Hi, I'd like you to start on a wine cooler with two temperature zones that fits under a kitchen counter. Our dealers lose sales to people who are redoing a kitchen and drink both whites and reds. They want at least 40 ordinary bottles (76 mm across, 300 long, 1.3 kg full) behind a glass door, lit, with shelves that pull out and a lock against children. The top zone should go down to 5 °C, and the lower one should be settable from 10 to 18 °C, in rooms up to 32 °C. At 60% humidity the glass shouldn't mist over.

It goes into a standard opening, 610 wide, 876 high and 610 deep to the wall. Only the handle may stand out. There may be cabinets tight on both sides, and the shelves must still come out past the door. Standing free, the door should open at least 110°. Shelves should travel 225 mm or more and need no more than 70 N when full. It mustn't tip with the door open and every shelf full and drawn out. People will lean on the open door, so allow 100 N at the handle against its stop. Opening it may take 67 N at most, for child safety. Two people carry it up the stairs, so 50 kg empty, please. It plugs into a normal 115 V, 60 Hz outlet, draws less than 160 W, and has to pass UL 60335-2-24.

We plan 20,000 a year at a factory cost of about $300. What people see and touch with the door open should feel like kitchen furniture. We're an ordinary appliance maker: machining, plastics, rubber, castings, presswork, timber, glass, extrusions, tube, wire, electronics and finishing are all in house or at regular suppliers, and we buy catalogue parts freely.

## Design

**What the brief comes down to**

- The body is 597 wide, which leaves 6.5 mm a side in the opening. With cabinets and a wall around it, all cooling air must enter and leave at the front.
- Forty bottles weigh 52 kg, more than the cooler itself, and on drawn shelves more than half of that is in front of it.
- 100 N at the handle, 567 mm from the hinge axis, puts 57 Nm on the door stop.
- With 5 °C inside and 32 °C outside, the glass sees 27 K.

**1. One cold source for two zones**

Walls and door let in about 1.5 W/K, so roughly 36 W at a mean difference of 24 K. Thermoelectric modules would draw about 100 W without pause for that. A compressor does it in part of its time, so I take an 85 W R600a unit.

Two evaporators would control the zones best, but need a second coil, valve and capillary. The cost aim rules them out. One evaporator sits behind the upper zone. A 60 mm fan in the divider sends cold air down when the lower zone is too warm, and a 40 W heater warms that zone when it is too cold. A foam partition separates the two zones' rear ducts.

**2. Breathing through the toe space**

A condenser bonded inside the side walls would be cheap, but has no air between tight cabinets. So condenser, fan and compressor stand in a bay at the rear of the base. A baffle runs forward to the toe grille. Air enters one bank of 24 slots and leaves by the other. Each bank has about 53 cm² open, so an estimated 40 m³/h passes at about 2 m/s.

**3. Forty-six places**

- Each of five shelves takes eight bottles, necks alternating. Two opposed rows need 432 mm behind the front strip, which sets the cabinet's inner depth.
- The floor is shorter because the liner steps over the compressor. A wire rack there holds six.
- Shelf pitch is 96.5 mm. Two shelves are above the 52 mm divider and three below.

**4. Shelves that feel like furniture**

Wire shelves are cheaper, but the brief asks for furniture, so they are beech. A solid board would swell about 5 mm across its 504 mm width. Here front strip and battens run across the cabinet, along their grain, and hold that width. Only the 42 mm side rails can swell past it, which the 0.8 mm play on each side absorbs.

Ball slides would run more easily, but ten of them cost too much. The shelves slide on acetal guides. Drawn out 254 mm, a 120 N shelf has its middle 66 mm ahead of the guides. It presses up with 55 N at its rear end and down with 175 N in front. At a friction of 0.25 the pull is about 58 N.

**5. Feet in front of the cabinet**

The front feet stand 24 mm ahead of the cabinet's face, under the grille, on 5 mm S355 bars. With the door at 90° and all shelves full and drawn, an estimated 55 Nm still hold the cabinet upright. Feet 30 mm behind the face would take about 53 Nm of that away (990 N × 54 mm). The bars bend over a 24.5 mm lever: 500 N on a foot gives about 67 MPa.

With every shelf out, about 96 N down on the handle would still tip the cooler (55 Nm / 0.57 m), and a child can hang there. So a forked bracket of 3 mm galvanised steel comes loose in the box, with two screws for the floor. As the cooler is pushed home, the fork slides round the stud of the left rear foot, above its pad. All four feet are turned out 10 mm to make room for it. With 250 N on the handle the bracket must hold about 165 N ((250 N × 0.57 m − 55 Nm) / 0.53 m); to be tested.

**6. A door that insulates, shuts and stops**

- **Glass.** Three 3.2 mm panes. A double unit lets in about 8 W more (0.32 m² × 27 K × 0.9 W/m²K), and its outer face would come to about 22 °C, below the 23 °C dew point. The triple's stays near 26 °C. Panes of 4 mm would add 2.2 kg.
- **Frame.** Mitred PVC profiles keep heat out. A 0.4 mm lacquered stainless skin gives the metal face.
- **Closing.** A magnetic gasket pulls onto the steel front flanges. A latch would work against the child-safety limit.
- **Swing.** At 90° the gasket clears the shelves by about 4 mm.
- **Stop.** A hooked plate under the door meets a 9 mm peg, 16 mm from the axis. The peg takes 3.5 kN, or 56 MPa in shear. A 170 mm steel bar inside the rail spreads the torque along the plastic.
- **Lock.** The key raises a bolt from behind the grille, 4.7 mm into the door's lower edge.

**7. Shell, liner and foam as one body**

The shell is 0.4 mm steel in three panels, as 0.5 mm sheet would take the cooler over 50 kg. A single wrap would need a blank over 2.2 m long. The 1.8 mm ABS liner is vacuum formed, because an injection mould of this size is hard to pay for at 20,000 a year. Forming needs draft, so the foam is thinnest at the front: 29 mm at the sides and 28 at the top, growing to 38 and 45 at the rear. Polyurethane poured between them bonds everything.

**How the pieces are made at 20,000 a year**

- **Sheet parts:** blanked and folded from coil, one thickness each, with holes clear of bends. Shell and grille are powder coated; the parts of the base and the rear are galvanised.
- **Thick reinforcements, stop plate and stop bar:** blanked, then drilled, and tapped where a screw holds in them.
- **Guides, bushes, corner keys, divider, lenses, trough, tray:** injection moulded, with draft and even walls.
- **Frame, gasket, wiper:** extruded, then mitred or cut square.
- **Shelves:** planed strips, grooved and housed, varnished clear of the glue faces, then glued.
- **Floor rack:** bent wire, welded and coated as one.
- **Coils:** copper hairpins expanded into collared aluminium fins.

Bought: compressor, fans, heater, drier, glazing unit, lock, feet, cord, connectors and fasteners.

**Order of assembly**

1. Weld the shell with its posts and foot bars. Add liner, bottom panel, buried pipes and back panel, then pour the foam.
2. Fit partition, trough and evaporator. Its two joints inside the cabinet are pressed, as no flame may come near the liner.
3. Build the base with baffle, condenser and compressor, and screw it under the cabinet. Braze the last joints at the open back; evacuate, charge and leak test.
4. Fit condenser fan, main board and harness, then duct cover, lamps and divider. Close the rear.
5. Fit rack, guides and shelves.
6. Bed the glass, close the frame round it, add skin, handle and stop. Fit lower hinge, feet and grille, hang the door, then fit gasket and top hinge.

**Check against the brief**

| Target | Verdict |
|---|---|
| 40 bottles | Met: 46 |
| Lit, with a lock | A lamp in each zone and a keyed bolt are drawn; brightness and the bolt's hold are to be tested |
| Opening 610 × 876 × 610 | Met: 600 wide and 583 deep over the stop plate and the cord grip, without handle; 851 high over the hinge screws with the feet turned out 10 mm |
| Shelves pass the door between cabinets | Open: they do by about 4 mm at 90°, but only if the cooler stands about 11.5 mm from the right-hand cabinet; if it is centred, the stop plate hits that cabinet |
| Door 110° | Met: 125° standing free |
| Shelf travel 225 mm | Met: 254 |
| Shelf pull 70 N | About 58 N calculated; to be tested |
| No tipping | About 55 Nm in hand, estimated; to be tested |
| 100 N on the open door | To be tested; in S355 the stop plate would yield slightly in two notches, so it is S700MC, with about twice the yield strength |
| Opening force 67 N | To be tested; the magnets' pull isn't proven |
| Zone temperatures | Missed in a 32 °C room, otherwise to be tested. In a 22 °C room with 5 °C above, I estimate 9 °C below with the transfer fan on and 16 °C with it off; the heater covers the rest. In a 32 °C room the same ratio gives about 11 °C below (5 + 27 × 4/17), not 10. The divider needs a larger fan, wider air openings and one for the air's return, to be worked out; the heater may then run more |
| No misting | Calculated for the glass only; to be tested |
| 160 W | About 140 W with the heater on (85 + 40 + 15); to be measured |
| 50 kg | About 49.1 kg calculated, still without the floor bracket and the larger divider fan. With 0.5 mm sheet on shell, base cover and door it would be 51, or 1.9 kg more (2.4 m² × 0.1 mm × 7.85 g/cm³). The margin is small and must be confirmed on the scales |
| UL 60335-2-24 | To be tested. R600a could leak into the cabinet from the evaporator, so the heater's thermostat, fans and connectors in there must be types that can't ignite it; that has to be shown before release |
| $300 | Not costed; a priced parts list must come before release. One evaporator, plain guides and a formed liner serve it |

**Weak spots, accepted or still open**

- Foam under 30 mm near the front edge.
- Sheet of 0.4 mm dents more easily than 0.5.
- The stop plate's corner swings 10.4 mm past the cabinet's right side, and a centred cooler has only 6.5 there. So it must stand off centre, with about 11.5 mm on the right and 1.5 on the left. This is open: either the plate's hook is drawn in by about 4.5 mm and its strength worked out again, or you agree to that position.
- The door hangs on the right only.
- Until its bracket is screwed to the floor, a child on the handle can tip the cooler. The instructions must say so first. I don't accept this risk yet: please tell me whether your customers will screw a bracket to a kitchen floor. If not, it needs another anchor, such as one to the counter. A catch that lets out only one shelf at a time wouldn't be enough, as 250 N on the handle would tip an empty cooler even with its shelves in.
- A rear bottle comes out only after its two neighbours.
- The 12 V supply is still to be sized for the warm air in the bay, before release.
- Nut strips and rear posts are glued, where spot welds or rivets might suit the line better.

The model that follows still lacks the floor bracket with its two screws, and the extra air through the divider. It can't be released without both.

design.py (build123d, millimetres) builds the pieces and their assembly, and ends with product, the parts list, where each made piece names the folder of its shop programs. Its other words: bodies: what moves as one, the first standing still; joins: how the copies of a body hold; joints: a tree, each at 0 in the pose drawn; after: joints that move first; lifts_off: kept on by its weight, or free to be pulled out; stops: copies that meet at the end of a range; cables: drawn only; order: each copy with the way it comes from, and how far; show: about six seconds of the product at work; bends: pressed aside as the other moves; in_place: wound, tied or threaded where it sits; carries: the load of its use; yearly: how many are made in a year; spec: the ratings, loads, sizes and flows of such a product. Part 1 of 3:

FILE: design.py
"""Dual-zone under-counter wine cooler, 46 bottles, 115 V."""
import math
from functools import cache

from build123d import *


# Cabinet; y = 0 is the face that the gasket seals on
HALF, DEPTH, SKIRT, TOP = 298.5, 529, 6, 835
SHEET, FLANGE, LAP = 0.4, 25, 15
UNDER, BAY_FRONT, BAY_TOP = 84, 350, 168  # bottom panel, stepped over the machine bay
CAPS_SIDE, CAP_TOP = [(-293, 824), (-293, 795)], (-255, 829.5)
RAIL_T, RAIL_TOP, LEDGE = 0.8, 117, 34
PLATE_T, PLATE_W, PLATE_L, PLATE_HOLES = 5, 44, 70, (12, 36)  # hinge reinforcement
PLATE_X, PLATE_Y = 284.5, 2
POST_X, POST_TOP, POST_L, POST_FOOT, POST_SCREWS, POST_EARTH = 274.5, 106, 100, -24, (50, 90), 70  # corner posts and foot bars
POST_LOW, POST_HOLES = SKIRT + PLATE_T, [(x, z) for x in (-14.5, 14.5) for z in (28, 73)]
REAR_POST_T, REAR_POST_Y, REAR_POST_SCREWS, BAY_MID = 1.2, (356, 525), (385, 500), (SKIRT + BAY_TOP) / 2
FILL, FILL_D, VENTS = (0, 260), 25, [(x, z) for x in (-275, 275) for z in (195, 815)]  # for the foam

# Liner
LINER_T = 1.8
OPEN_W, FLOOR, OPEN_TOP, BACK = 534, 123, 805, 449  # two opposed rows of bottles need 432 behind the front strip
DRAFT = 1.1  # the tool draws out this much upward, so floor and rib tops are level
SLOPE, FALL = math.tan(math.radians(DRAFT)), math.tan(math.radians(2 * DRAFT))
RIM_W, RIM_H, MIDDLE = 564, 712, (FLOOR + OPEN_TOP) / 2
TAPE_W, TAPE_T = 8, 0.5  # between the steel flanges and the liner's rim
RIM_Y = SHEET + TAPE_T
STEP_FRONT, STEP_TOP = 315, 200  # step over the compressor
DUCT_W, DUCT_FLOOR, DUCT_TOP, DUCT_BACK = 380, 220, 766, 496
RIB_CREST, RIB_NOSE, RIB_H, LEDGE_CREST = 237, 12, 18, 221  # ribs carry the shelves' guides, deeper ledges the divider
SLEEVE, SLEEVE_D, DRAIN, DRAIN_D = (160, 472.5), 25, (80, 466), 12

# Shelves: seven slats and two side rails leave eight places for 76 mm bottles, necks alternating
SHELF_PITCH = 96.5
SHELVES = [215 + k * SHELF_PITCH for k in (0, 1, 2, 4, 5)]
SHELF_W, SHELF_FRONT, SHELF_REAR = 504, 2, 422
STRIP_T, STRIP_H, EASE, TONGUE, TONGUE_Z = 14, 27, 1.5, 7, 5
SLAT_W, SLAT_T, BEVEL, SLAT_PITCH, SIDE_W = 30, 12, 4, 55.5, 42
SIDE_X = (SHELF_W - SIDE_W) / 2
BATTEN_W, BATTEN_T, BATTENS = 40, 8, (225, 375)
GUIDE_X, GUIDE_Y, GUIDE_T, GUIDE_LIP, TRAVEL = SHELF_W / 2 + 0.8, (24, 380), 3, 13, 254
GUIDE_SCREWS, GUIDE_UP, GUIDE_SPACER, KEEPER_Y, LIFT = (62, 180), 10.5, 320, (140, 215), 4  # under its keepers a shelf can rise by LIFT
CATCH_L, CATCH_W, DOWEL_D, DOWEL_L, DOWEL_OUT = 18, 26, 6, 15, 3.5  # a dowel under each side rail runs between two catches
DOWEL_Y = GUIDE_Y[0] + CATCH_L + DOWEL_D / 2 + TRAVEL
BACKING, BACKING_T, BACKING_UP = (140, 20), 2, 5
WIRE_D, ROD_D, WAVE, WAVE_H, WAVES_Y, RACK_Y = 4, 5, 80, 10, (45, 205), (20, 300)

# Door, drawn shut and swung about its pins
DOOR_W, DOOR_LOW, DOOR_H, DOOR_IN, DOOR_OUT = 595, 95, 736, -9, -43
DOOR_TOP, DOOR_MID = DOOR_LOW + DOOR_H, DOOR_LOW + DOOR_H / 2
PIVOT, OPEN, SWING = (286, -28.5), 123, 125
BORDER, BOX, LIP, DART, WALL = 46, 27, 35, 16, 2  # from the door's edge inward
PANE, GAP, LIP_T, GLASS_EDGE = 3.2, 9, 2.4, 28.5
GLAZING_T, CHANNEL = 3 * PANE + 2 * GAP, DOOR_IN - DOOR_OUT - SHEET - 2 * LIP_T
BED_T = (CHANNEL - GLAZING_T) / 2  # of sealant on each face of the glazing
GLASS_Y = DOOR_IN - LIP_T - BED_T
SQUEEZE = 0.9  # of the gasket's height of 9.9, along the hinges
SHUT = 0.07 - OPEN  # the free edge rests where its gasket has met the flange, and the magnet presses it there
HANDLE_X, HANDLE_SPAN, HANDLE_D = DART - DOOR_W / 2, 450, 12
HANDLE_LEG, HANDLE_BENDS = 17, ((55, 18), (35, 110))  # angle, radius
HINGE_T, LOWER_T, HINGE_Z, STOP_T = 3, 4, 90, 4
PIN_D, TENON, LOWER_TENON, BUSH_D, BUSH_L, STOP_SCREWS = 8, 6, 8, 11, 14, (-18, -50)
PEG_R, PEG_D, PEG_H, PEG_ANGLE = 16, 9, 4.5, 95  # door stop for 100 N at the handle
STOP_BORE, BORE_SINK, SCREW_SINK, STOP_BAR = 11.3, 14, 11.4, (170, 29.2, 3)
PEG = (PIVOT[0] + PEG_R * math.cos(math.radians(PEG_ANGLE)), PIVOT[1] + PEG_R * math.sin(math.radians(PEG_ANGLE)))

# Toe grille and lock
GRILLE_T, GRILLE_LOW, GRILLE_TOP = 0.8, 5, 83
SLOT, SLOT_PITCH, BANK = (41, 5.5), (51, 12), (133, 43)
GRILLE_SCREWS = [(-266, -25), (-246, -25), (238, -25)]
LOCK_Z, LOCK_D, BOLT_Y, BOLT_D, THROW, LOCK_SCREWS = 48, 22, -26, 8, 14, (-20, 20)

# Divider, controls and lamps
DIVIDER_LOW, DIVIDER_H, DIVIDER_FRONT, DIVIDER_REAR = 520, 52, 17, BACK - 4
DIVIDER_MID = DIVIDER_LOW + DIVIDER_H / 2
FASCIA_W, FASCIA_Y, FASCIA_DEEP, FASCIA_SCREWS = 530, 5, 23, [(x, 22.5) for x in (-225, 0, 225)]
KEYS, KEY_D, ELECTRODE_D, READOUT = [s * (71 + 30.5 * k) for s in (-1, 1) for k in range(3)], 21, 12, (68, 26)
PANEL, PANEL_Y, PANEL_HOLES, PANEL_PLUG = (320, 42), 13, (-151, -51, 51, 151), 82.5
BRACKET, TRANSFER = (252, 40), (0, 385)  # divider's screws; its fan, which cools the lower zone with the upper one's air
LENS, LENS_H, LAMP, LAMP_SCREW, LAMP_Y, LAMP_WIRE = (390, 36), 5, (378, 14), 182, 58, 168

# Air duct
COVER_T, COVER_W, COVER_LOW, COVER_TOP = 0.6, 438, 209, 777
COVER_SCREWS = [(x, z) for x in (-210, 210) for z in (255, 450, 755)]
SMALL_FAN, INNER_FAN, BAY_FAN = (60, 50, 57, 28), (92, 82.5, 88.2, 37), (120, 105, 115.6, 42)  # side, hole pitch, bore and hub of standard fans
FAN_T, FANS = 25, [(0, 357), (-51, 716), (51, 716)]
HEATER_Z, HEATER_SCREWS, SENSORS = 294, (-48, 48), [(175, 378), (175, 660)]
PARTITION_Z, PARTITION_T, WIRE_WAY = 554, 8, 179  # parts the duct behind the divider
DUCT_PLUG, HEATER_PLUG, PLUG_L, PLUG_T, LAMP_EXIT = (140, 450), (115, 310), 24, 10, (172, 500)

# Cooling circuit
TUBE_D, WIDE_D, CAPILLARY_D, SOCKET, BEND_R, TUBE_PITCH = 6, 8, 2, 8, 9, 32
FIN_T, FIN_PITCH, FIN_HOLE, END_HOLE = 0.2, 3, WIDE_D - 0.05, WIDE_D - 0.09
EVAP_Y, EVAP_Z, EVAP_FIN, EVAP_FINS, EVAP_T = (BACK + DUCT_BACK) / 2, 622, (41, 94), 85, 1
EVAP_L, STAGGER = (EVAP_FINS - 1) * FIN_PITCH + FIN_T, TUBE_PITCH / 2 * math.cos(math.radians(45))
EVAP_RUNS = [(EVAP_Y + y * STAGGER, EVAP_Z + z * (TUBE_PITCH / 2 + (1 - y) * STAGGER)) for y, z in ((-1, -1), (1, -1), (1, 1), (-1, 1))]  # fed from below
EVAP_SCREWS = [(x, EVAP_Z + s * (TUBE_PITCH / 2 + STAGGER)) for x in (-136, 136) for s in (-1, 1)]
TAIL_X, ELBOW, ACCUMULATOR_L, COUPLING_L = -150, (22, 18), 60, 17
TAIL_Y, INLET_Z, OUTLET_Z = EVAP_RUNS[0][0], EVAP_RUNS[0][1], EVAP_RUNS[3][1] + sum(ELBOW) + ACCUMULATOR_L - 2 * SOCKET
COIL_X, COIL_Y, COIL_Z, COIL_END, FIN, FINS = -118, 378, 84, 500, (96, 128), 39
COIL_L = (FINS - 1) * FIN_PITCH + FIN_T
COIL_RUNS = [(COIL_X - row * TUBE_PITCH, COIL_Z + (-1) ** row * (k - 1.5) * TUBE_PITCH) for row in (-1, 0, 1) for k in range(4)]  # against the air
COMPRESSOR, MOUNTS = (80, 425), [(x, y) for x in (-85, 85) for y in (-35, 35)]
MOUNT_H, MOUNT_PLAY, SPACER_D, SPACER_BORE, WASHER_D, WASHER_T = 13, 0.5, 9, 6.4, 20, 1.5  # the washers are wider than the feet's holes
SPACER_H = MOUNT_H + MOUNT_PLAY  # each nut tightens on a steel sleeve, and the rubber stays free
POT_TOP, STUB_Y, SUCTION, DISCHARGE, CHARGING = 138, 494, (108, 70), (25, 100), (104, 30)
PIPE_Y, BURIED_Y, CAPILLARY_X, SUCTION_X, DRIER_X, DRIER_L = 511, 509, -225, 255, -195, 80

# Base and mains wiring
PAN_T, PAN_WALL, NUT_HOLE = 1.5, 21, 10.5  # DIN 929 M8 nuts centre in this hole
FEET = [(s * x, y) for x, y in ((POST_X, POST_FOOT), (270, 510)) for s in (-1, 1)]  # M8; the front pads peep out under the grille
POST_FIXINGS = [(s * POST_X, y) for s in (-1, 1) for y in POST_SCREWS]
NUT_STRIP, NUT_HOLES, SILL, REAR_X, REAR_Z = (240, 14, 2), (-110, 0, 110), (287, 230), -90, 155
PAN_SCREWS = [(s * SILL[0], y) for s in (-1, 1) for y in (*(SILL[1] + h for h in NUT_HOLES), *REAR_POST_SCREWS)]
REAR_SCREWS = [(REAR_X + x, z) for x in NUT_HOLES for z in (15, REAR_Z)] + [(s * SILL[0], BAY_MID + z) for s in (-1, 1) for z in (-43, 43)]
BAFFLE_X, BAFFLE_T, BAFFLE_SCREWS, FAN_Y, BAFFLE_HOLE = -30, 0.8, [(-38, y) for y in (40, 200, 345)], 434, (364, 152)
COIL_SCREWS = [(COIL_X + x, y) for x in (-TUBE_PITCH, TUBE_PITCH) for y in (COIL_Y + 9, COIL_Y + COIL_L - 9)]
SHROUD_X, SHROUD_Y, SHROUD_SCREWS = BAFFLE_X - 0.5 - FAN_T, COIL_Y + COIL_L + 2, [(-67, COIL_Z + z) for z in (-30, 30)]
BOARD, BOARD_AT, BOARD_PLATE_T, STANDOFF = (120, 100), (200, 488, 91), 1.2, 8  # upright, facing the rear cover
BOARD_HOLES, HOOD_SCREWS = [(x, y) for x in (-55, 55) for y in (-45, 45)], [(-71, 0), (71, 0)]
PLATE_SCREWS = [(BOARD_AT[0] + x, BOARD_AT[1] - 7) for x in (-60, 0, 60)]
MAINS_PLUGS = {"mains": (-44, 41), "compressor": (-4, 41), "heater": (24, 41)}
LOW_PLUGS = {name: (-46 + 8.6 * k, -43) for k, name in enumerate(
    ("bay fan", "divider fan", "lower fan", "upper fans", "top lamp", "lower lamp", "lower sensor", "upper sensor", "coil sensor", "panel"))}
CORD, CORD_HOLE = (228, 19), (14, 12.6)  # the strain relief's hole and its flats
EARTH_STUDS, COVER_EARTH = [(194 - 18 * k, 498) for k in range(4)], (120, 535)
PILOT, CLEAR = 2.7, 3.8  # for 3.5 tapping screws

LOW = (Align.CENTER, Align.CENTER, Align.MIN)
X, Y, Z = Vector(1, 0, 0), Vector(0, 1, 0), Vector(0, 0, 1)


def at(point, way=Z):
    """A place whose z axis points this way."""
    return Plane(origin=point, x_dir=X if abs(Vector(way).X) < 0.5 else Z.cross(Vector(way)), z_dir=way).location


def front(y):
    """A sketch plane with x and z, seen from the front."""
    return Plane.XZ.offset(-y)


def block(x, y, z):
    return Solid.make_box(x[1] - x[0], y[1] - y[0], z[1] - z[0], Plane((x[0], y[0], z[0])))


def rods(d, length, points, way=Z):
    """Round bars or holes that start at the points."""
    return [Solid.make_cylinder(d / 2, length, Plane(origin=p, z_dir=way)) for p in points]


def folded(plane, points, t, start, end, inner=1):
    """Sheet that lies left of the points, bent at an inner radius of so many thicknesses."""
    p = [Vector(q) for q in points]
    radii = [(inner + 1) * t if (b - a).cross(c - b).Z > 0 else inner * t for a, b, c in zip(p, p[1:], p[2:])]
    with BuildPart() as sheet:
        with BuildSketch(plane.offset(start)):
            with BuildLine():
                add(centre_line(points, radii))
                offset(amount=t, side=Side.LEFT)
            make_face()
        extrude(amount=end - start, dir=plane.z_dir)
    return sheet.part


def turned(*profile):
    with BuildPart() as piece:
        with BuildSketch(Plane.XZ):
            Polygon(*profile, align=None)
        revolve()
    return piece.part


def centre_line(points, radius):
    """Straights between the points, and a bend at each corner."""
    points = [Vector(p) for p in points]
    radii = radius if isinstance(radius, list) else [radius] * len(points)
    edges, here = [], points[0]
    for a, b, c, r in zip(points, points[1:], points[2:], radii):
        u, v = (b - a).normalized(), (c - b).normalized()
        back = r * math.tan(math.radians(u.get_angle(v) / 2))
        if (b - u * back - here).length > 1e-4:
            edges.append(Edge.make_line(here, b - u * back))
        here = b + v * back
        edges.append(Edge.make_tangent_arc(b - u * back, u, here))
    return edges + [Edge.make_line(here, points[-1])]


def bent(points, radius, d, wall=0):
    path = Wire(centre_line(points, radius))
    with BuildPart() as tube:
        with BuildSketch(Plane(origin=path @ 0, z_dir=path % 0)):
            Circle(d / 2)
            if wall:
                Circle(d / 2 - wall, mode=Mode.SUBTRACT)
        sweep(path=path)
    return tube.part


# ---- Cabinet


def make_side(hand=1):  # sides and top are three panels, not one U
    edge, top = HALF - 2 * SHEET, TOP - 2 * SHEET
    with BuildPart() as side:
        add(folded(Plane.XY, [(HALF - FLANGE, 0), (HALF, 0), (HALF, DEPTH)], SHEET, SKIRT + 2 * SHEET, top))
        add(folded(Plane.XZ, [(HALF - 20, SKIRT), (HALF, SKIRT), (HALF, SKIRT + 10)], SHEET, 5 - DEPTH, -POST_L - 4))
        with BuildSketch(front(SHEET)):  # mitre
            Polygon((edge, top), (edge - 30, top), (edge - 30, top - 30), align=None)
        extrude(amount=1, mode=Mode.SUBTRACT)
        add(rods(CLEAR, 2, [(x, y, SKIRT - 1) for x, y in PAN_SCREWS]), mode=Mode.SUBTRACT)
        add(block((0, HALF), (0, 2 * SHEET), (0, POST_LOW)), mode=Mode.SUBTRACT)  # the foot bar passes here
        if hand > 0:
            add(block((250, HALF - FLANGE), (0, SHEET), (POST_LOW, UNDER)))  # lies under the whole hinge
            add(rods(5.5, 2, [(POST_X + x, -1, z) for x, z in POST_HOLES], Y), mode=Mode.SUBTRACT)
        else:
            mirror(about=Plane.YZ, mode=Mode.REPLACE)
            add(rods(3, 2, [(x, -1, z) for x, z in CAPS_SIDE], Y), mode=Mode.SUBTRACT)
    return side.part


def make_left_side():
    return make_side(-1)


def make_top():
    x, edge, bend = HALF - SHEET, HALF - 3 * SHEET, TOP - 2 * SHEET
    with BuildPart() as top:
        add(folded(Plane.XZ, [(x, TOP - LAP), (x, TOP), (-x, TOP), (-x, TOP - LAP)], SHEET, LAP + 2 - DEPTH, -4))
        add(folded(Plane.YZ, [(DEPTH, TOP), (0, TOP), (0, TOP - FLANGE)], SHEET, -edge, edge))
        with BuildSketch(front(SHEET)):  # mitres
            Polygon((edge, bend), (edge - 30, bend - 30), (edge, bend - 30), align=None)
            mirror(about=Plane.YZ)
        extrude(amount=1, mode=Mode.SUBTRACT)
        add(rods(5.5, 2, [(PLATE_X, PLATE_Y + h, TOP - 1) for h in PLATE_HOLES]), mode=Mode.SUBTRACT)
        add(rods(3, 2, [(CAP_TOP[0], -1, CAP_TOP[1])], Y), mode=Mode.SUBTRACT)
    return top.part


def make_front_rail():
    x, ledge = HALF - FLANGE - 0.2, GRILLE_TOP - GRILLE_T - RAIL_T
    with BuildPart() as rail:
        add(folded(Plane.YZ, [(-LEDGE, ledge), (SHEET, ledge), (SHEET, RAIL_TOP)], RAIL_T, -x, 246))
        add(block((246, x), (SHEET - RAIL_T, SHEET), (86, RAIL_TOP)))  # passes over the lower hinge
        add(block((-28, 28), (-LEDGE, -12), (0, GRILLE_TOP)), mode=Mode.SUBTRACT)  # room for the lock
        add(rods(PILOT, 3, [(*p, ledge - 1) for p in GRILLE_SCREWS]), mode=Mode.SUBTRACT)
    return rail.part


def make_hinge_plate():
    with BuildPart() as plate:
        with BuildSketch():
            with Locations((12 - PLATE_W / 2, PLATE_L / 2)):
                RectangleRounded(PLATE_W, PLATE_L, 3)
        extrude(amount=PLATE_T)
        add(rods(5, PLATE_T, [(0, h) for h in PLATE_HOLES]), mode=Mode.SUBTRACT)  # M5
    return plate.part


def make_corner_post():  # takes the door's weight and the stop's torque to the foot bar
    with BuildPart() as post:
        add(block((-PLATE_W / 2, PLATE_W / 2), (SHEET, SHEET + PLATE_T), (POST_LOW, POST_TOP)))
        add(rods(5, PLATE_T, [(x, SHEET, z) for x, z in POST_HOLES], Y), mode=Mode.SUBTRACT)  # M5
    return post.part


def make_foot_bar():  # sets the front foot under the grille, so that door and shelves don't tip the cabinet
    with BuildPart() as bar:
        add(block((-PLATE_W / 2, PLATE_W / 2), (POST_FOOT - 14, POST_L), (SKIRT, POST_LOW)))
        fillet(bar.edges().filter_by(Axis.Z), 3)
        for d, places in ((5, POST_SCREWS), (4, [POST_EARTH]), (NUT_HOLE, [POST_FOOT])):  # M5, M4, and the weld nut
            add(rods(d, PLATE_T, [(0, y, SKIRT) for y in places]), mode=Mode.SUBTRACT)
    return bar.part


def make_rear_post():  # a channel from the base to the foamed body, beside the machine bay
    x, h, rear, t = HALF - SHEET, BAY_MID - SKIRT - SHEET, DEPTH - SHEET, REAR_POST_T
    with BuildPart() as post:
        add(folded(Plane.XZ, [(x - 19, -h), (x, -h), (x, h), (x - 19, h)], t, -REAR_POST_Y[1], -REAR_POST_Y[0]))
        add(folded(Plane.XY, [(x, rear - 20), (x, rear), (x - 19, rear)], t, -57, 57))
        add(rods(PILOT, 2 * h, [(SILL[0], y, -h) for y in REAR_POST_SCREWS]), mode=Mode.SUBTRACT)
        add(rods(PILOT, t, [(px, rear, z - BAY_MID) for px, z in REAR_SCREWS[-2:]], -Y), mode=Mode.SUBTRACT)
    return post.part


def make_bottom_panel():  # its corners and slits are taped before the foam is poured
    x, rear, roof = HALF - SHEET, DEPTH - SHEET, BAY_TOP - SHEET
    steps = [(SHEET, UNDER + 20), (SHEET, UNDER), (BAY_FRONT, UNDER), (BAY_FRONT, roof), (rear - SHEET, roof), (rear - SHEET, 147)]
    with BuildPart() as panel:
        add(folded(Plane.YZ, steps, SHEET, 2 * SHEET - x, x - 2 * SHEET))
        for z, start, end in ((UNDER, 10, BAY_FRONT - 3), (roof, BAY_FRONT + 3, DEPTH - LAP - 2)):  # flanges against the sides
            add(folded(Plane.XZ, [(-x, z + LAP), (-x, z), (x, z), (x, z + LAP)], SHEET, -end, -start))
        add(folded(Plane.XY, [(x, BAY_FRONT - LAP), (x, BAY_FRONT), (-x, BAY_FRONT), (-x, BAY_FRONT - LAP)], SHEET, UNDER + LAP + 2, roof - 3))
        add([block(span, (0, 6), (0, TOP)) for span in ((-HALF, -250), (250, HALF))], mode=Mode.SUBTRACT)
        add(rods(SLEEVE_D, 3, [(*SLEEVE, BAY_TOP - 2)]) + rods(DRAIN_D, 3, [(*DRAIN, BAY_TOP - 2)]), mode=Mode.SUBTRACT)
        add([block((px - 5, px + 5), (BURIED_Y - 7, DEPTH), (0, TOP)) for px in (CAPILLARY_X, SUCTION_X)], mode=Mode.SUBTRACT)
        add(block((36, HALF), (rear - 1, DEPTH), (0, BAY_TOP - 8)), mode=Mode.SUBTRACT)  # the suction pipe's loop goes in here
        add(rods(CLEAR, 3, [(REAR_X + px, DEPTH, REAR_Z) for px in NUT_HOLES], -Y), mode=Mode.SUBTRACT)
    return panel.part


def make_back_panel():
    x, top = HALF - SHEET, TOP - SHEET
    with BuildPart() as panel:
        add(folded(Plane.XY, [(x, DEPTH - LAP), (x, DEPTH), (-x, DEPTH), (-x, DEPTH - LAP)], SHEET, BAY_TOP + 2, top - 4))
        add(folded(Plane.YZ, [(DEPTH, 162), (DEPTH, top), (DEPTH - LAP, top)], SHEET, 2 * SHEET - x, x - 2 * SHEET))
        add(rods(FILL_D, 1, [(FILL[0], DEPTH, FILL[1])], -Y) + rods(2, 1, [(px, DEPTH, z) for px, z in VENTS], -Y), mode=Mode.SUBTRACT)
    return panel.part

def within(walls, grow):
    """The solid behind the walls, each a point and its outward normal."""
    with BuildPart() as solid:
        add(block((-HALF, HALF), (-20, DEPTH), (0, TOP)))
        for point, way in walls:
            split(bisect_by=Plane(point, z_dir=way).offset(grow), keep=Keep.BOTTOM)
    return solid.part


def tub(width, low, high, start, end, radius, grow):
    sides = [((s * width / 2, start, 0), (s, SLOPE, 0)) for s in (-1, 1)]
    with BuildPart() as hollow:
        add(within([*sides, (Z * low, -Z), ((0, start, high), (0, FALL, 1)), (Y * end, Y), (Y * (start - 12), -Y)], grow))
        fillet([e for e in hollow.edges() if abs((e % 0).Y) > 0.9], 16 + grow)
        fillet(hollow.faces().sort_by(Axis.Y)[-1].edges(), radius + grow)
    return hollow.part

def rib(z, x, nose, height, grow):
    crest = (x, 0, z - height)
    with BuildPart() as runner:
        add(within([(Z * z, Z), (crest, (-1, -SLOPE, 0)), (crest, (-0.15, -1.1 * FALL, -1)), ((OPEN_W / 2, nose, 0), (-2, -3, 0))], -grow))
        fillet([e for e in runner.edges() if min(v.X for v in e.vertices()) < 250 and e.center().Y < BACK - 40], 10 - grow)
    return runner.part


@cache
def room(grow):
    """The liner's inside, or its outside if grown by the wall, with the air before its rim."""
    ribs = [rib(z - GUIDE_T, RIB_CREST, RIB_NOSE, RIB_H, grow) for z in SHELVES] + [rib(DIVIDER_LOW, LEDGE_CREST, 62, 17, grow)]
    with BuildPart() as air:
        add(tub(OPEN_W, FLOOR, OPEN_TOP, 0, BACK, 10, grow))
        add(tub(DUCT_W, DUCT_FLOOR, DUCT_TOP, BACK, DUCT_BACK, 10, grow))
        fillet(air.edges(Select.NEW), 10 - grow)
        with BuildSketch(Plane.YZ):
            with Locations((STEP_FRONT + grow, STEP_TOP - grow)):
                RectangleRounded(300, 200, 12 - grow, align=(Align.MIN, Align.MAX))
        extrude(amount=HALF, both=True, mode=Mode.SUBTRACT)
        fillet(air.edges(Select.NEW), 9 + grow)
        add(ribs + [r.mirror(Plane.YZ) for r in ribs], mode=Mode.SUBTRACT)
        fillet(air.edges(Select.NEW), 7 + grow)
        with Locations((0, RIM_Y + grow - 20, MIDDLE)):
            Box(RIM_W + 260, 40, RIM_H + 260)
        fillet(air.edges(Select.NEW), 6.5 - grow)
    return air.part


def on_wall(side, y, z):
    """A place on a side wall of the liner, with its z axis into the room."""
    return at((side * (OPEN_W / 2 - y * SLOPE), y, z), (-side, -SLOPE, 0))


CEILING = Location((0, LAMP_Y, OPEN_TOP - LAMP_Y * FALL), (180 - 2 * DRAFT, 0, 0))
LAMPS = [CEILING, Location((0, LAMP_Y, DIVIDER_LOW), (180, 0, 0))]
GUIDES = [on_wall(side, y, z + GUIDE_UP) for side in (-1, 1) for z in SHELVES for y in GUIDE_SCREWS]
BRACKET_SCREWS = [on_wall(side, BRACKET[1], DIVIDER_LOW - 12) for side in (-1, 1)]
COVER_AT, EVAP_AT = [at((x, BACK, z), -Y) for x, z in COVER_SCREWS], [at((x, DUCT_BACK, z), -Y) for x, z in EVAP_SCREWS]
ANCHORS = COVER_AT + EVAP_AT + [CEILING * Pos(x, 0, 0) for x in (-LAMP_SCREW, LAMP_SCREW)] + BRACKET_SCREWS
LINER_HOLES = [  # place, with z into the room, and diameter
    *((p, 4.5) for p in GUIDES), *((p, CLEAR) for p in ANCHORS), (CEILING * Pos(-LAMP_WIRE, 0, 0), 7),
    *((at((x, DUCT_BACK, z), -Y), d) for (x, z), d in ((LAMP_EXIT, 5), ((TAIL_X, INLET_Z), 3), ((TAIL_X, OUTLET_Z), 7))),
    (at((*SLEEVE, DUCT_FLOOR)), SLEEVE_D), (at((*DRAIN, DUCT_FLOOR)), DRAIN_D)]
BACKINGS = [place * Pos(0, 0, -LINER_T - BACKING_T - 0.2) for place in (  # on adhesive tape
    on_wall(side, sum(GUIDE_SCREWS) / 2, z + GUIDE_UP) for side in (-1, 1) for z in SHELVES)]
BACKING_HOLES = [(s * (GUIDE_SCREWS[1] - GUIDE_SCREWS[0]) / 2, 0) for s in (-1, 1)]
ANCHORS_AT = [place * at((0, 0, -LINER_T), -Z) for place in ANCHORS]


def make_liner():
    with BuildPart() as liner:
        add(room(LINER_T))
        with Locations((0, RIM_Y + DEPTH / 2, MIDDLE)):
            Box(RIM_W, DEPTH, RIM_H, mode=Mode.INTERSECT)
        add(room(0), mode=Mode.SUBTRACT)
        add([place * Cylinder(d / 2, 6, mode=Mode.PRIVATE) for place, d in LINER_HOLES], mode=Mode.SUBTRACT)
    return liner.part


def make_rim_tape():  # laid round the liner's rim; it shears as the liner grows against the steel
    with BuildPart() as tape:
        with BuildSketch():
            Rectangle(RIM_W, RIM_H)
            Rectangle(RIM_W - 2 * TAPE_W, RIM_H - 2 * TAPE_W, mode=Mode.SUBTRACT)
        extrude(amount=TAPE_T)
    return tape.part


def make_guide_backing():  # takes a guide's screws behind the liner
    with BuildPart() as plate:
        with BuildSketch():
            with Locations((0, BACKING_UP)):
                RectangleRounded(*BACKING, 3)
            with Locations(BACKING_HOLES):
                Circle(1.6, mode=Mode.SUBTRACT)
        extrude(amount=BACKING_T)
    return plate.part


ANCHOR_R = 10
ANCHOR = [(ANCHOR_R, 0), (ANCHOR_R, 1.5), (3.7, 1.5), (3.5, 13), (0, 13)]


def make_anchor():  # a screw's boss, buried in the foam
    return turned((1.4, 0), *ANCHOR, (0, 11.5), (1.28, 11.5))


def foam_block():
    """All that the steel panels enclose."""
    x, y0, y1, z0, z1 = HALF - SHEET, RIM_Y + LINER_T, DEPTH - SHEET, UNDER + SHEET, TOP - SHEET
    with BuildPart() as foam:
        with BuildSketch(Plane.YZ):
            Polygon((y0, z0), (BAY_FRONT - SHEET, z0), (BAY_FRONT - SHEET, BAY_TOP), (y1, BAY_TOP), (y1, z1 - SHEET),
                    (y1 - LAP, z1 - SHEET), (y1 - LAP, z1), (y0, z1), align=None)
            fillet([v for v in vertices() if abs(v.X - BAY_FRONT) < 1], 2 * SHEET)
        extrude(amount=x, both=True)
        for span in ((-x, SHEET - x), (x - SHEET, x)):  # the flanges of top, back and bottom
            add([block(span, (0, DEPTH), (TOP - LAP, TOP)), block(span, (DEPTH - LAP, DEPTH), (0, TOP)),
                 block(span, (0, DEPTH), (0, UNDER + LAP)), block(span, (BAY_FRONT - LAP, DEPTH), (0, BAY_TOP + LAP))], mode=Mode.SUBTRACT)
    return foam.part


def plate_rooms():
    x0, x1 = PLATE_X + 12 - PLATE_W, HALF
    return [block((x0, x1), (0, PLATE_Y + PLATE_L), (TOP - SHEET - PLATE_T, TOP)),
            *(block(span, (0, SHEET + PLATE_T), (0, POST_TOP)) for span in ((x0, x1), (-x1, -x0)))]


def buried():
    """What the foam closes round: sleeve, drain tube, the taped pair of pipes, anchors, backing plates, and room for screws' tips."""
    boss = turned((0, -1), (ANCHOR_R, -1), *ANCHOR[1:])
    tubes = rods(SLEEVE_D, 60, [(*SLEEVE, BAY_TOP - 1)]) + rods(DRAIN_D, 60, [(*DRAIN, BAY_TOP - 1)])
    tips = rods(7, 3, [(PLATE_X, PLATE_Y + h, TOP - SHEET - PLATE_T) for h in PLATE_HOLES], -Z)
    w, h = BACKING[0] / 2, BACKING[1] / 2
    plate = block((-w, w), (BACKING_UP - h, BACKING_UP + h), (0, BACKING_T + 1)) + rods(4.4, 9, BACKING_HOLES, -Z)
    pair = [(x, y - 1, z) for x, y, z in PIPES["suction"][0][:9]]
    pipes = bent(pair, BEND_R, 9) + rods(8, 14, [(TAIL_X, DUCT_BACK - 2, INLET_Z)], Y) + rods(5, 60, [(CAPILLARY_X, CAPILLARY_Y, BAY_TOP - 1)])
    return tubes + tips + [pipes] + [place * boss for place in ANCHORS_AT] + [place * plate for place in BACKINGS]


def make_insulation():  # rigid polyurethane
    with BuildPart() as foam:
        add(foam_block())
        add([*plate_rooms(), *buried()], mode=Mode.SUBTRACT)
        add(room(LINER_T), mode=Mode.SUBTRACT)
    return foam.part


def tube(d, bore, length):
    return turned((bore / 2, 0), (d / 2, 0), (d / 2, length), (bore / 2, length))


def make_sleeve():
    return tube(SLEEVE_D, SLEEVE_D - 3, DUCT_FLOOR - BAY_TOP + 3)


def make_drain_tube():
    return tube(DRAIN_D, 8, PARTITION_Z - BAY_TOP + 5)


def make_sleeve_seal():  # seals the wires in the sleeve
    with BuildPart() as seal:
        Cylinder(SLEEVE_D / 2 - 1.5, 15, align=LOW)
        add(rods(8, 15, [(0, -5), (0, 5)]), mode=Mode.SUBTRACT)
    return seal.part


# ---- Base and toe grille


def make_base_pan():
    low, rear = SKIRT - PAN_T, DEPTH - SHEET
    with BuildPart() as pan:
        add(block((1 - HALF, HALF - 1), (8, rear - 6), (low, SKIRT)))
        add(folded(Plane.YZ, [(2, 18), (2, low), (20, low)], PAN_T, -250, 250))
        add(folded(Plane.YZ, [(500, low), (rear, low), (rear, PAN_WALL)], PAN_T, 1 - HALF, HALF - 1))
        add(block((CORD[0] - 18, CORD[0] + 18), (rear - PAN_T, rear), (PAN_WALL, CORD[1] + 14)))
        for d, points in ((NUT_HOLE, FEET[2:]), (CLEAR, PAN_SCREWS + BAFFLE_SCREWS + COIL_SCREWS + PLATE_SCREWS), (4, EARTH_STUDS), (5.5, POST_FIXINGS),
                          (6, [(COMPRESSOR[0] + x, COMPRESSOR[1] + y) for x, y in MOUNTS])):
            add(rods(d, PAN_T, [(*p, low) for p in points]), mode=Mode.SUBTRACT)
        add(rods(PILOT, 3, [(x, DEPTH, z) for x, z in REAR_SCREWS if z < PAN_WALL], -Y), mode=Mode.SUBTRACT)
        with BuildSketch(front(DEPTH)), Locations(CORD):
            Circle(CORD_HOLE[0] / 2)
            Rectangle(*CORD_HOLE, mode=Mode.INTERSECT)
        extrude(amount=3, mode=Mode.SUBTRACT)
    return pan.part


def fan_holes(fan):
    return [(x * fan[1] / 2, y * fan[1] / 2) for x in (-1, 1) for y in (-1, 1)]


def make_baffle():  # parts intake from exhaust
    bend, rear = SKIRT + 2 * BAFFLE_T, DEPTH - 3
    with BuildPart() as baffle:
        with BuildSketch(Plane.YZ.offset(BAFFLE_X)):
            Polygon((-38, 20), (6, 20), (6, bend), (rear, bend), (rear, BAY_TOP - 1), (BAY_FRONT + 1, BAY_TOP - 1),
                    (BAY_FRONT + 1, UNDER - 0.5), (3, UNDER - 0.5), (3, 80), (-38, 80), align=None)
            with Locations((FAN_Y, COIL_Z)):
                Circle(BAY_FAN[2] / 2, mode=Mode.SUBTRACT)
            with Locations(BAFFLE_HOLE):
                Circle(6, mode=Mode.SUBTRACT)
            with Locations((rear, BAY_TOP)):  # the discharge pipe passes here
                RectangleRounded(44, 32, 4, mode=Mode.SUBTRACT)
        extrude(amount=BAFFLE_T)
        x = BAFFLE_X + BAFFLE_T
        add(folded(Plane.XZ, [(x - 16, SKIRT), (x, SKIRT), (x, SKIRT + 8)], BAFFLE_T, -360, -20))
        add(rods(PILOT, 1, [(*p, SKIRT) for p in BAFFLE_SCREWS]), mode=Mode.SUBTRACT)
    return baffle.part


def make_fan_shroud():  # closes the gap from condenser to fan, and slides out rearward with the fan
    x, z0, z1 = SHROUD_X, COIL_Z - 62, COIL_Z + 62
    lip = COIL_X + FIN[0] / 2 + 0.5
    with BuildPart() as shroud:
        add(folded(Plane.XZ, [(lip, z0), (x, z0), (x, z1), (lip, z1)], 1, 3 - SHROUD_Y, 62 - FAN_Y))
        add(folded(Plane.XY, [(x, FAN_Y), (x, SHROUD_Y), (x - 20, SHROUD_Y)], 1, z0 + 3, z1 - 3))
        add(rods(110, 1, [(x, FAN_Y, COIL_Z)], -X) + rods(5.2, 1, [(x, FAN_Y + y, COIL_Z + z) for y, z in fan_holes(BAY_FAN)], -X), mode=Mode.SUBTRACT)
        add(rods(CLEAR, 1, [(px, SHROUD_Y, z) for px, z in SHROUD_SCREWS], -Y), mode=Mode.SUBTRACT)
    return shroud.part


def make_board_plate():
    (x, y, z), t = BOARD_AT, BOARD_PLATE_T
    with BuildPart() as plate:
        add(folded(Plane.YZ, [(y - 14, SKIRT), (y + t, SKIRT), (y + t, z + 57)], t, x - 78, x + 78))
        for d, holes in ((4.2, BOARD_HOLES), (PILOT, HOOD_SCREWS)):
            add(rods(d, t, [(x + u, y, z + v) for u, v in holes], Y), mode=Mode.SUBTRACT)
        add(rods(PILOT, t, [(*p, SKIRT) for p in PLATE_SCREWS]), mode=Mode.SUBTRACT)
    return plate.part


def make_rear_cover():
    with BuildPart() as cover:
        with BuildSketch(front(DEPTH)):
            with Locations((0, 8)):
                RectangleRounded(2 * HALF - 2, 153.8, 3, align=(Align.CENTER, Align.MIN))
            with Locations((CORD[0], CORD[1] - 10)):
                SlotCenterToCenter(20, 19, rotation=90, mode=Mode.SUBTRACT)
            with Locations(REAR_SCREWS):
                Circle(CLEAR / 2, mode=Mode.SUBTRACT)
        extrude(amount=SHEET)
    return cover.part


def make_nut_strip():  # gives tapping screws a hold behind thin sheet
    with BuildPart() as strip:
        with BuildSketch():
            RectangleRounded(*NUT_STRIP[:2], 2)
        extrude(amount=NUT_STRIP[2])
        add(rods(PILOT, NUT_STRIP[2], [(x, 0) for x in NUT_HOLES]), mode=Mode.SUBTRACT)
    return strip.part


def make_grille():
    t, x = GRILLE_T, HALF - 2 * GRILLE_T
    with BuildPart() as grille:
        add(folded(Plane.XY, [(-HALF, 0), (-HALF, DOOR_OUT), (HALF, DOOR_OUT), (HALF, 0)], t, GRILLE_LOW + 2 * t, GRILLE_TOP - 2 * t))
        add(folded(Plane.YZ, [(-5.5, GRILLE_TOP), (DOOR_OUT, GRILLE_TOP), (DOOR_OUT, GRILLE_LOW), (-4, GRILLE_LOW)], t, 1 - x, x - 1))
        with BuildSketch(front(DOOR_OUT + t)):
            with Locations((-BANK[0], BANK[1]), BANK), GridLocations(*SLOT_PITCH, 4, 6):
                SlotOverall(*SLOT)
            with Locations((0, LOCK_Z)):
                Circle(LOCK_D / 2 + 0.2)
        extrude(amount=t, mode=Mode.SUBTRACT)
        with BuildSketch(Plane.XY.offset(GRILLE_TOP)):
            with Locations(GRILLE_SCREWS):
                Circle(CLEAR / 2)
            with Locations([(x, BOLT_Y) for x in LOCK_SCREWS]):
                Circle(2.25)
            with Locations((0, BOLT_Y + 2)):
                SlotOverall(BOLT_D + 5, BOLT_D + 1, rotation=90)
        extrude(amount=-t, mode=Mode.SUBTRACT)
        with BuildSketch(Plane.XY.offset(GRILLE_LOW)), Locations([(px, y / 2) for px, y in FEET[:2]]):  # round the feet's studs
            SlotCenterToCenter(-POST_FOOT, 10, rotation=90)
        extrude(amount=t, mode=Mode.SUBTRACT)
    return grille.part


def make_lock_case():
    face, top = DOOR_OUT + GRILLE_T, GRILLE_TOP - GRILLE_T
    with BuildPart() as case:
        add([block((-13, 13), (face, -16), (LOCK_Z - 14, top - 6)), block((-26, 26), (face + 2, -16), (top - 8, top))])
        add(turned((0, 0), (LOCK_D / 2, 0), (LOCK_D / 2, 1.5), (8, 3), (0, 3)).moved(at((0, face, LOCK_Z), -Y)))
        add(rods(12.1, 13, [(0, face - 3, LOCK_Z)], Y) + rods(BOLT_D + 0.1, 24, [(0, BOLT_Y, top)], -Z), mode=Mode.SUBTRACT)
        add(rods(4, 8, [(x, BOLT_Y, top) for x in LOCK_SCREWS], -Z), mode=Mode.SUBTRACT)
    return case.part


def make_lock_plug():
    with BuildPart() as plug:
        Cylinder(6, 13, align=LOW)
        add(block((-1, 1), (-4, 4), (3, 13)), mode=Mode.SUBTRACT)  # keyway
    return plug.part


def make_lock_bolt():
    return turned((0, 0), (BOLT_D / 2, 0), (BOLT_D / 2, 26), (BOLT_D / 2 - 1.5, 27.5), (0, 27.5))


# ---- Hinges and door


def make_top_hinge():
    t, (px, py) = HINGE_T, PIVOT
    with BuildPart() as hinge:
        with BuildSketch(Plane.XY.offset(TOP)):
            Polygon((248, 1.2), (273, 1.2), (273, py - 11), (px + 11, py - 11), (px + 11, 52), (248, 52), align=None)
            fillet(vertices().group_by(Axis.Y)[0] + vertices().group_by(Axis.Y)[-1], 10)
        extrude(amount=t)
        add(folded(Plane.YZ, [(10, TOP + t), (-4.8, TOP + t), (-4.8, TOP - 11)], t, 248, 268))  # locating tab
        add(rods(5.5, t, [(PLATE_X, PLATE_Y + h, TOP) for h in PLATE_HOLES]) + rods(TENON, t, [(px, py, TOP)]), mode=Mode.SUBTRACT)
    return hinge.part


def make_lower_hinge():
    t, (px, py) = LOWER_T, PIVOT
    with BuildPart() as hinge:
        add(folded(Plane.YZ, [(0, 18), (0, HINGE_Z), (py - 12, HINGE_Z)], t, 250, 297))
        with BuildSketch(Plane.XY.offset(HINGE_Z - t)):  # clear of the stop plate's screws
            Polygon((250, py + 14), (250, py - 12), (px - 14, py - 12), align=None)
        extrude(amount=t, mode=Mode.SUBTRACT)
        fillet(hinge.edges().filter_by(Axis.Z).group_by(Axis.Y)[0] + hinge.edges().filter_by(Axis.Y).group_by(Axis.Z)[0], 6)
        add(rods(5.5, t, [(POST_X + x, 0, z) for x, z in POST_HOLES], -Y) + rods(LOWER_TENON, t, [(px, py, HINGE_Z)], -Z), mode=Mode.SUBTRACT)
    return hinge.part


TOP_PIN, LOWER_PIN = (6.5, 2, TENON, HINGE_T), (5.5, 4, LOWER_TENON, LOWER_T)  # collar's radius and height, tenon, hinge's thickness
RIVET_OVER, RIVET_H = 1, 1.5


def pin_outline(radius, collar):
    r = PIN_D / 2 - 0.1
    return [(radius, 0), (radius, collar), (r, collar), (r, collar + 14), (r - 0.9, collar + 15), (0, collar + 15)]


def make_pin(radius, collar, tenon, t):
    r, head = tenon / 2 - 0.05, -t - RIVET_H
    return turned((0, head), (r + RIVET_OVER, head), (r + RIVET_OVER, -t), (r, -t), (r, 0), *pin_outline(radius, collar))


def make_stop_peg():
    with BuildPart() as peg:
        Cylinder(PEG_D / 2, PEG_H, align=LOW)
    return peg.part


def make_bush():  # its flange is caught between the door and the pin's collar
    r = BUSH_D / 2 - 0.03
    return turned((PIN_D / 2 + 0.2, -1), (5.8, -1), (6.5, -0.3), (6.5, 0), (r, 0), (r - 0.13, BUSH_L), (PIN_D / 2 + 0.05, BUSH_L))


STOP_OUTLINE = [(-58, -12), (-4, -18.5), (15.5, -18.5), (15.5, -2), (6, 15), (-58, 12)]


def make_stop_plate():  # at full swing its hook meets the peg, and its bore the lower pin's collar; it stands out under the door
    with BuildPart() as plate:
        with BuildSketch():
            Polygon(*STOP_OUTLINE, align=None)
            fillet(vertices(), 3)
            with BuildLine(mode=Mode.PRIVATE):
                way = CenterArc((0, 0), PEG_R, PEG_ANGLE - SWING + 0.3, SWING + 4)
            SlotArc(way, PEG_D + 0.2, mode=Mode.SUBTRACT)
        extrude(amount=STOP_T)
        with Locations((0, 0, STOP_T)):
            CounterSinkHole(STOP_BORE / 2, BORE_SINK / 2, counter_sink_angle=90)
        with Locations([at((x, 0, 0), -Z) for x in STOP_SCREWS]):
            CounterSinkHole(2.75, SCREW_SINK / 2, counter_sink_angle=90)
    return plate.part


BAR_END, BAR_Y = -9.5, (DOOR_OUT + SHEET + DOOR_IN) / 2 - PIVOT[1]


def make_stop_bar():  # fills the width of the lower rail's chamber, and spreads the stop's torque along it
    with BuildPart() as bar:
        with BuildSketch(), Locations((BAR_END - STOP_BAR[0] / 2, BAR_Y)):
            RectangleRounded(*STOP_BAR[:2], 3)
        extrude(amount=STOP_BAR[2])
        add(rods(5, STOP_BAR[2], [(x, 0) for x in STOP_SCREWS]), mode=Mode.SUBTRACT)  # M5
    return bar.part

def frame_section():
    """x is the cabinet's y; y runs inward from the door's edge."""
    # chamber and gasket groove
    out, edge = DOOR_OUT + SHEET, SHEET
    with BuildSketch() as section:
        Polygon((out, edge), (DOOR_IN, edge), (DOOR_IN, DART - 1.5), (DOOR_IN - 1.5, DART - 1.5), (DOOR_IN - 1.5, DART - 3),
                (DOOR_IN - 5.6, DART - 3), (DOOR_IN - 5.6, DART + 3), (DOOR_IN - 1.5, DART + 3), (DOOR_IN - 1.5, DART + 1.5),
                (DOOR_IN, DART + 1.5), (DOOR_IN, LIP), (DOOR_IN - LIP_T, LIP), (DOOR_IN - LIP_T, BOX), (out + LIP_T, BOX),
                (out + LIP_T, BORDER), (out, BORDER), align=None)
        fillet(vertices().group_by(Axis.Y)[0], 1)
        y0, y1, x1, x2 = edge + WALL, BOX - WALL, DOOR_IN - 7.6, DOOR_IN - WALL
        Polygon((out + WALL, y0), (x2, y0), (x2, DART - 5), (x1, DART - 5), (x1, DART + 5), (x2, DART + 5), (x2, y1), (out + WALL, y1),
                align=None, mode=Mode.SUBTRACT)
    return section.sketch


MAGNET, MAGNET_AT = (2.5, 9), (SQUEEZE - 1.85, 14.5)


def gasket_section():
    """A dart, a foot, a bellows that takes up the door's tolerances, and a head with the magnet."""
    # dart, bellows and chambers
    foot, head, low, high = DOOR_IN + 1, SQUEEZE - 3.8, 8, 27
    fold = lambda y, way: [(foot, y), ((foot + head) / 2, y + 3 * way), (head, y)]
    with BuildSketch() as section:
        Polygon((DOOR_IN, low), *fold(low, 1), (SQUEEZE, low), (SQUEEZE, high), *fold(high, -1)[::-1], (DOOR_IN, high), align=None)
        fillet(vertices().group_by(Axis.X)[-1], 1)
        Polygon(*fold(low + 0.9, 1), *fold(high - 0.9, -1)[::-1], align=None, mode=Mode.SUBTRACT)
        Polygon((DOOR_IN, DART - 1.4), (DOOR_IN, DART + 1.4), (DOOR_IN - 1.5, DART + 1.4), (DOOR_IN - 1.5, DART + 2.8), (DOOR_IN - 5, DART + 0.6),
                (DOOR_IN - 5, DART - 0.6), (DOOR_IN - 1.5, DART - 2.8), (DOOR_IN - 1.5, DART - 1.4), align=None)
        for middle, size in ((MAGNET_AT, [v + 0.2 for v in MAGNET]), ((MAGNET_AT[0], 23), (MAGNET[0], 6))):
            with Locations(middle):
                Rectangle(*size, mode=Mode.SUBTRACT)
    return section.sketch


def mitred(section, length):
    with BuildPart() as bar:
        with BuildSketch(Plane.YZ):
            add(section)
        extrude(amount=length / 2, both=True)
        for s in (-1, 1):
            split(bisect_by=Plane((s * length / 2, 0, 0), z_dir=(-s, 0, -1)))
    return bar.part


RAIL_HOLES = [(0, BOLT_Y, BOLT_D + 2)] + [(s * (PIVOT[0] + x), PIVOT[1], 5.5 if x else BUSH_D) for s in (-1, 1) for x in (0, *STOP_SCREWS)]


def make_door_rail():
    with BuildPart() as rail:
        add(mitred(frame_section(), DOOR_W))
        add([rods(d, 4, [(x, y, 0)])[0] for x, y, d in RAIL_HOLES], mode=Mode.SUBTRACT)
    return rail.part


def make_door_stile():
    with BuildPart() as stile:
        add(mitred(frame_section(), DOOR_H))
        ends = [(s * HANDLE_SPAN / 2, DOOR_IN, DART) for s in (-1, 1)]
        add(rods(5.5, 40, ends, -Y) + rods(13, 12, ends, -Y), mode=Mode.SUBTRACT)  # the handle's screws, under the gasket
    return stile.part


def make_short_gasket():
    return mitred(gasket_section(), DOOR_W)


def make_long_gasket():
    return mitred(gasket_section(), DOOR_H)


def make_magnet(side):  # mitred like its gasket, and 0.2 short of each weld
    with BuildSketch() as section, Locations(MAGNET_AT):
        Rectangle(*MAGNET)
    return mitred(section.sketch, side - 0.4)


KEY_W, KEY_T, KEY_L, KEY_EDGE = 22.2, 23.6, 70, DOOR_W / 2 - PIVOT[0] - SHEET - WALL - 0.1


def bush_seat():
    """The key's bore, which tapers as the bush does."""
    return Solid.make_cone(BUSH_D / 2, BUSH_D / 2 - 0.11, 12)


def make_corner_key():  # joins rail and stile and takes the hinge bush; its long leg lies over the stop bar
    step = STOP_BAR[2]
    with BuildPart() as key:
        add(block((BAR_END + 0.5, KEY_EDGE), (1.5 - KEY_T / 2, KEY_T / 2 - 1.5), (0, step)))
        for length, height in ((KEY_L, KEY_W), (KEY_W, 55)):
            with BuildSketch(Plane.XY.offset(step)):
                with Locations((KEY_EDGE - length / 2, 0)):
                    RectangleRounded(length, KEY_T, 1.5)
            extrude(amount=height - step, taper=0.55)
        for x, length in ((KEY_EDGE - KEY_W / 2, KEY_W - 5.6), (KEY_EDGE - (KEY_L + KEY_W - 2.8) / 2, KEY_L - KEY_W - 2.8)):
            with BuildSketch(Plane.XY.offset(step + 2.8)):
                with Locations((x, 0)):
                    RectangleRounded(length, KEY_T - 5.6, 1)
            extrude(amount=55, taper=-1, mode=Mode.SUBTRACT)
        with BuildSketch(Plane.XY.offset(step)):
            Circle(7.5)
        extrude(amount=9, taper=1)
        add([bush_seat(), *rods(6, 7, [(x, 0) for x in STOP_SCREWS])], mode=Mode.SUBTRACT)
    return key.part


def make_door_skin():
    x, lip, r = DOOR_W / 2, DOOR_IN - 1, 2 * SHEET
    with BuildPart() as skin:
        add(folded(Plane.XY, [(-x, lip), (-x, DOOR_OUT), (x, DOOR_OUT), (x, lip)], SHEET, DOOR_LOW + r, DOOR_TOP - r))
        add(folded(Plane.YZ, [(lip, DOOR_TOP), (DOOR_OUT, DOOR_TOP), (DOOR_OUT, DOOR_LOW), (lip, DOOR_LOW)], SHEET, r - x, x - r))
        with BuildSketch(front(DOOR_OUT + SHEET)):
            with Locations((0, DOOR_MID)):
                RectangleRounded(DOOR_W - 2 * BORDER, DOOR_H - 2 * BORDER, 1)
            with Locations([(HANDLE_X, DOOR_MID + s * HANDLE_SPAN / 2) for s in (-1, 1)]):
                Circle(2.75)
        extrude(amount=SHEET, mode=Mode.SUBTRACT)
        add([rods(d + 0.2, 1, [(x, y, DOOR_LOW)])[0] for x, y, d in RAIL_HOLES if x >= 0] + rods(BUSH_D + 0.2, 1, [(*PIVOT, DOOR_TOP)], -Z), mode=Mode.SUBTRACT)
    return skin.part


def glazing(thickness, border=0):
    with BuildPart() as layer:
        with BuildSketch():
            Rectangle(DOOR_W - 2 * GLASS_EDGE, DOOR_H - 2 * GLASS_EDGE)
            if border:
                Rectangle(DOOR_W - 2 * border, DOOR_H - 2 * border, mode=Mode.SUBTRACT)
        extrude(amount=thickness)
    return layer.part


def make_glazing_bed():  # fills the frame's channel round the glass; it bears the weight and shears as the frame grows
    with BuildPart() as bed:
        with BuildSketch(Plane.XY.offset(-BED_T)):
            Rectangle(DOOR_W - 2 * BOX, DOOR_H - 2 * BOX)
            Rectangle(DOOR_W - 2 * LIP, DOOR_H - 2 * LIP, mode=Mode.SUBTRACT)
        extrude(amount=CHANNEL)
        add(glazing(GLAZING_T), mode=Mode.SUBTRACT)
    return bed.part


def handle_path():
    """Corner points and radii of the bow, standing on y = 0."""
    (a1, r1), (a2, r2) = HANDLE_BENDS
    t1, t2 = r1 * math.tan(math.radians(a1 / 2)), r2 * math.tan(math.radians(a2 / 2))
    foot = Vector(0, 0, HANDLE_SPAN / 2)
    knee = foot - Y * (HANDLE_LEG + t1)
    half = [foot, knee, knee - Vector(0, math.cos(math.radians(a1)), math.sin(math.radians(a1))) * (t1 + t2)]
    return half + [Vector(0, p.Y, -p.Z) for p in half[::-1]], [r1, r2, r2, r1]


def make_handle():
    with BuildPart() as handle:
        add(bent(*handle_path(), HANDLE_D))
        add(rods(5, 12, [(0, 0, s * HANDLE_SPAN / 2) for s in (-1, 1)], -Y), mode=Mode.SUBTRACT)  # M5
    return handle.part


# ---- Shelves and floor rack


def make_front_strip():
    with BuildPart() as strip:
        with BuildSketch(Plane.YZ):
            with Locations((SHELF_FRONT, 0)):
                Rectangle(STRIP_T, STRIP_H, align=Align.MIN)
            chamfer(vertices().group_by(Axis.X)[0], EASE)
            with Locations((SHELF_FRONT + STRIP_T - TONGUE, TONGUE_Z)):
                Rectangle(TONGUE, SLAT_T - TONGUE_Z, align=Align.MIN, mode=Mode.SUBTRACT)
        extrude(amount=SHELF_W / 2, both=True)
    return strip.part


SLAT_FRONT = SHELF_FRONT + STRIP_T - TONGUE


def make_slat(width=SLAT_W, bevel=BEVEL):
    x = width / 2
    with BuildPart() as slat:
        add(block((-x, x), (SLAT_FRONT, SHELF_REAR), (0, SLAT_T)))
        if bevel:
            chamfer(slat.edges().filter_by(Axis.Y).group_by(Axis.Z)[-1], bevel)
        add(block((-x, x), (0, SLAT_FRONT + TONGUE), (0, TONGUE_Z)), mode=Mode.SUBTRACT)
        add([block((-x, x), (y - BATTEN_W / 2, y + BATTEN_W / 2), (0, BATTEN_T)) for y in BATTENS], mode=Mode.SUBTRACT)
    return slat.part


def make_side_rail():
    with BuildPart() as rail:
        add(make_slat(SIDE_W, 0))
        add(rods(DOWEL_D, SLAT_T, [(0, DOWEL_Y)]), mode=Mode.SUBTRACT)
    return rail.part


def make_batten():
    with BuildPart() as batten:
        Box(SHELF_W, BATTEN_W, BATTEN_T, align=LOW)
    return batten.part


def guide_bosses():
    """The screws' seats and the rear spacer on the liner's wall, seen from the left guide."""
    return [at((-GUIDE_X, 0, 0), X).inverse() * on_wall(-1, y, GUIDE_UP) for y in (*GUIDE_SCREWS, GUIDE_SPACER)]


def make_left_guide():  # the shelf slides on its lip and along its web; lifted at the front, its dowel clears the catch
    (start, end), t, top = GUIDE_Y, GUIDE_T, SLAT_T + LIFT + GUIDE_T
    strips = [(start, end, -t, GUIDE_LIP), (*KEEPER_Y, top - t, GUIDE_LIP), *((y, y + CATCH_L, -t, CATCH_W) for y in (start, DOWEL_Y + DOWEL_D / 2))]
    *seats, spacer = guide_bosses()
    with BuildPart() as guide:
        with BuildSketch():
            Polygon((start, -t), (end, -t), (end, top), (54, top), (48, 4), (start, 4), align=None)
        extrude(amount=-2.5, taper=15)
        add([seat * turned((0, 0), (6.2, 0), (6.8, 17), (0, 17)) for seat in seats] + [spacer * turned((0, 0), (2, 0), (2.6, 17), (0, 17))])
        split(bisect_by=Plane.XY, keep=Keep.BOTTOM)
        add([seat * turned((0, 0), (2.25, 0), (2.35, 2.5), (4.2, 2.5), (4.7, 17), (0, 17)) for seat in seats], mode=Mode.SUBTRACT)
        for a, b, low, width in strips:
            with BuildSketch(), Locations((a, low)):
                Rectangle(b - a, t, align=Align.MIN)
            extrude(amount=width, taper=0.55)
    return guide.part
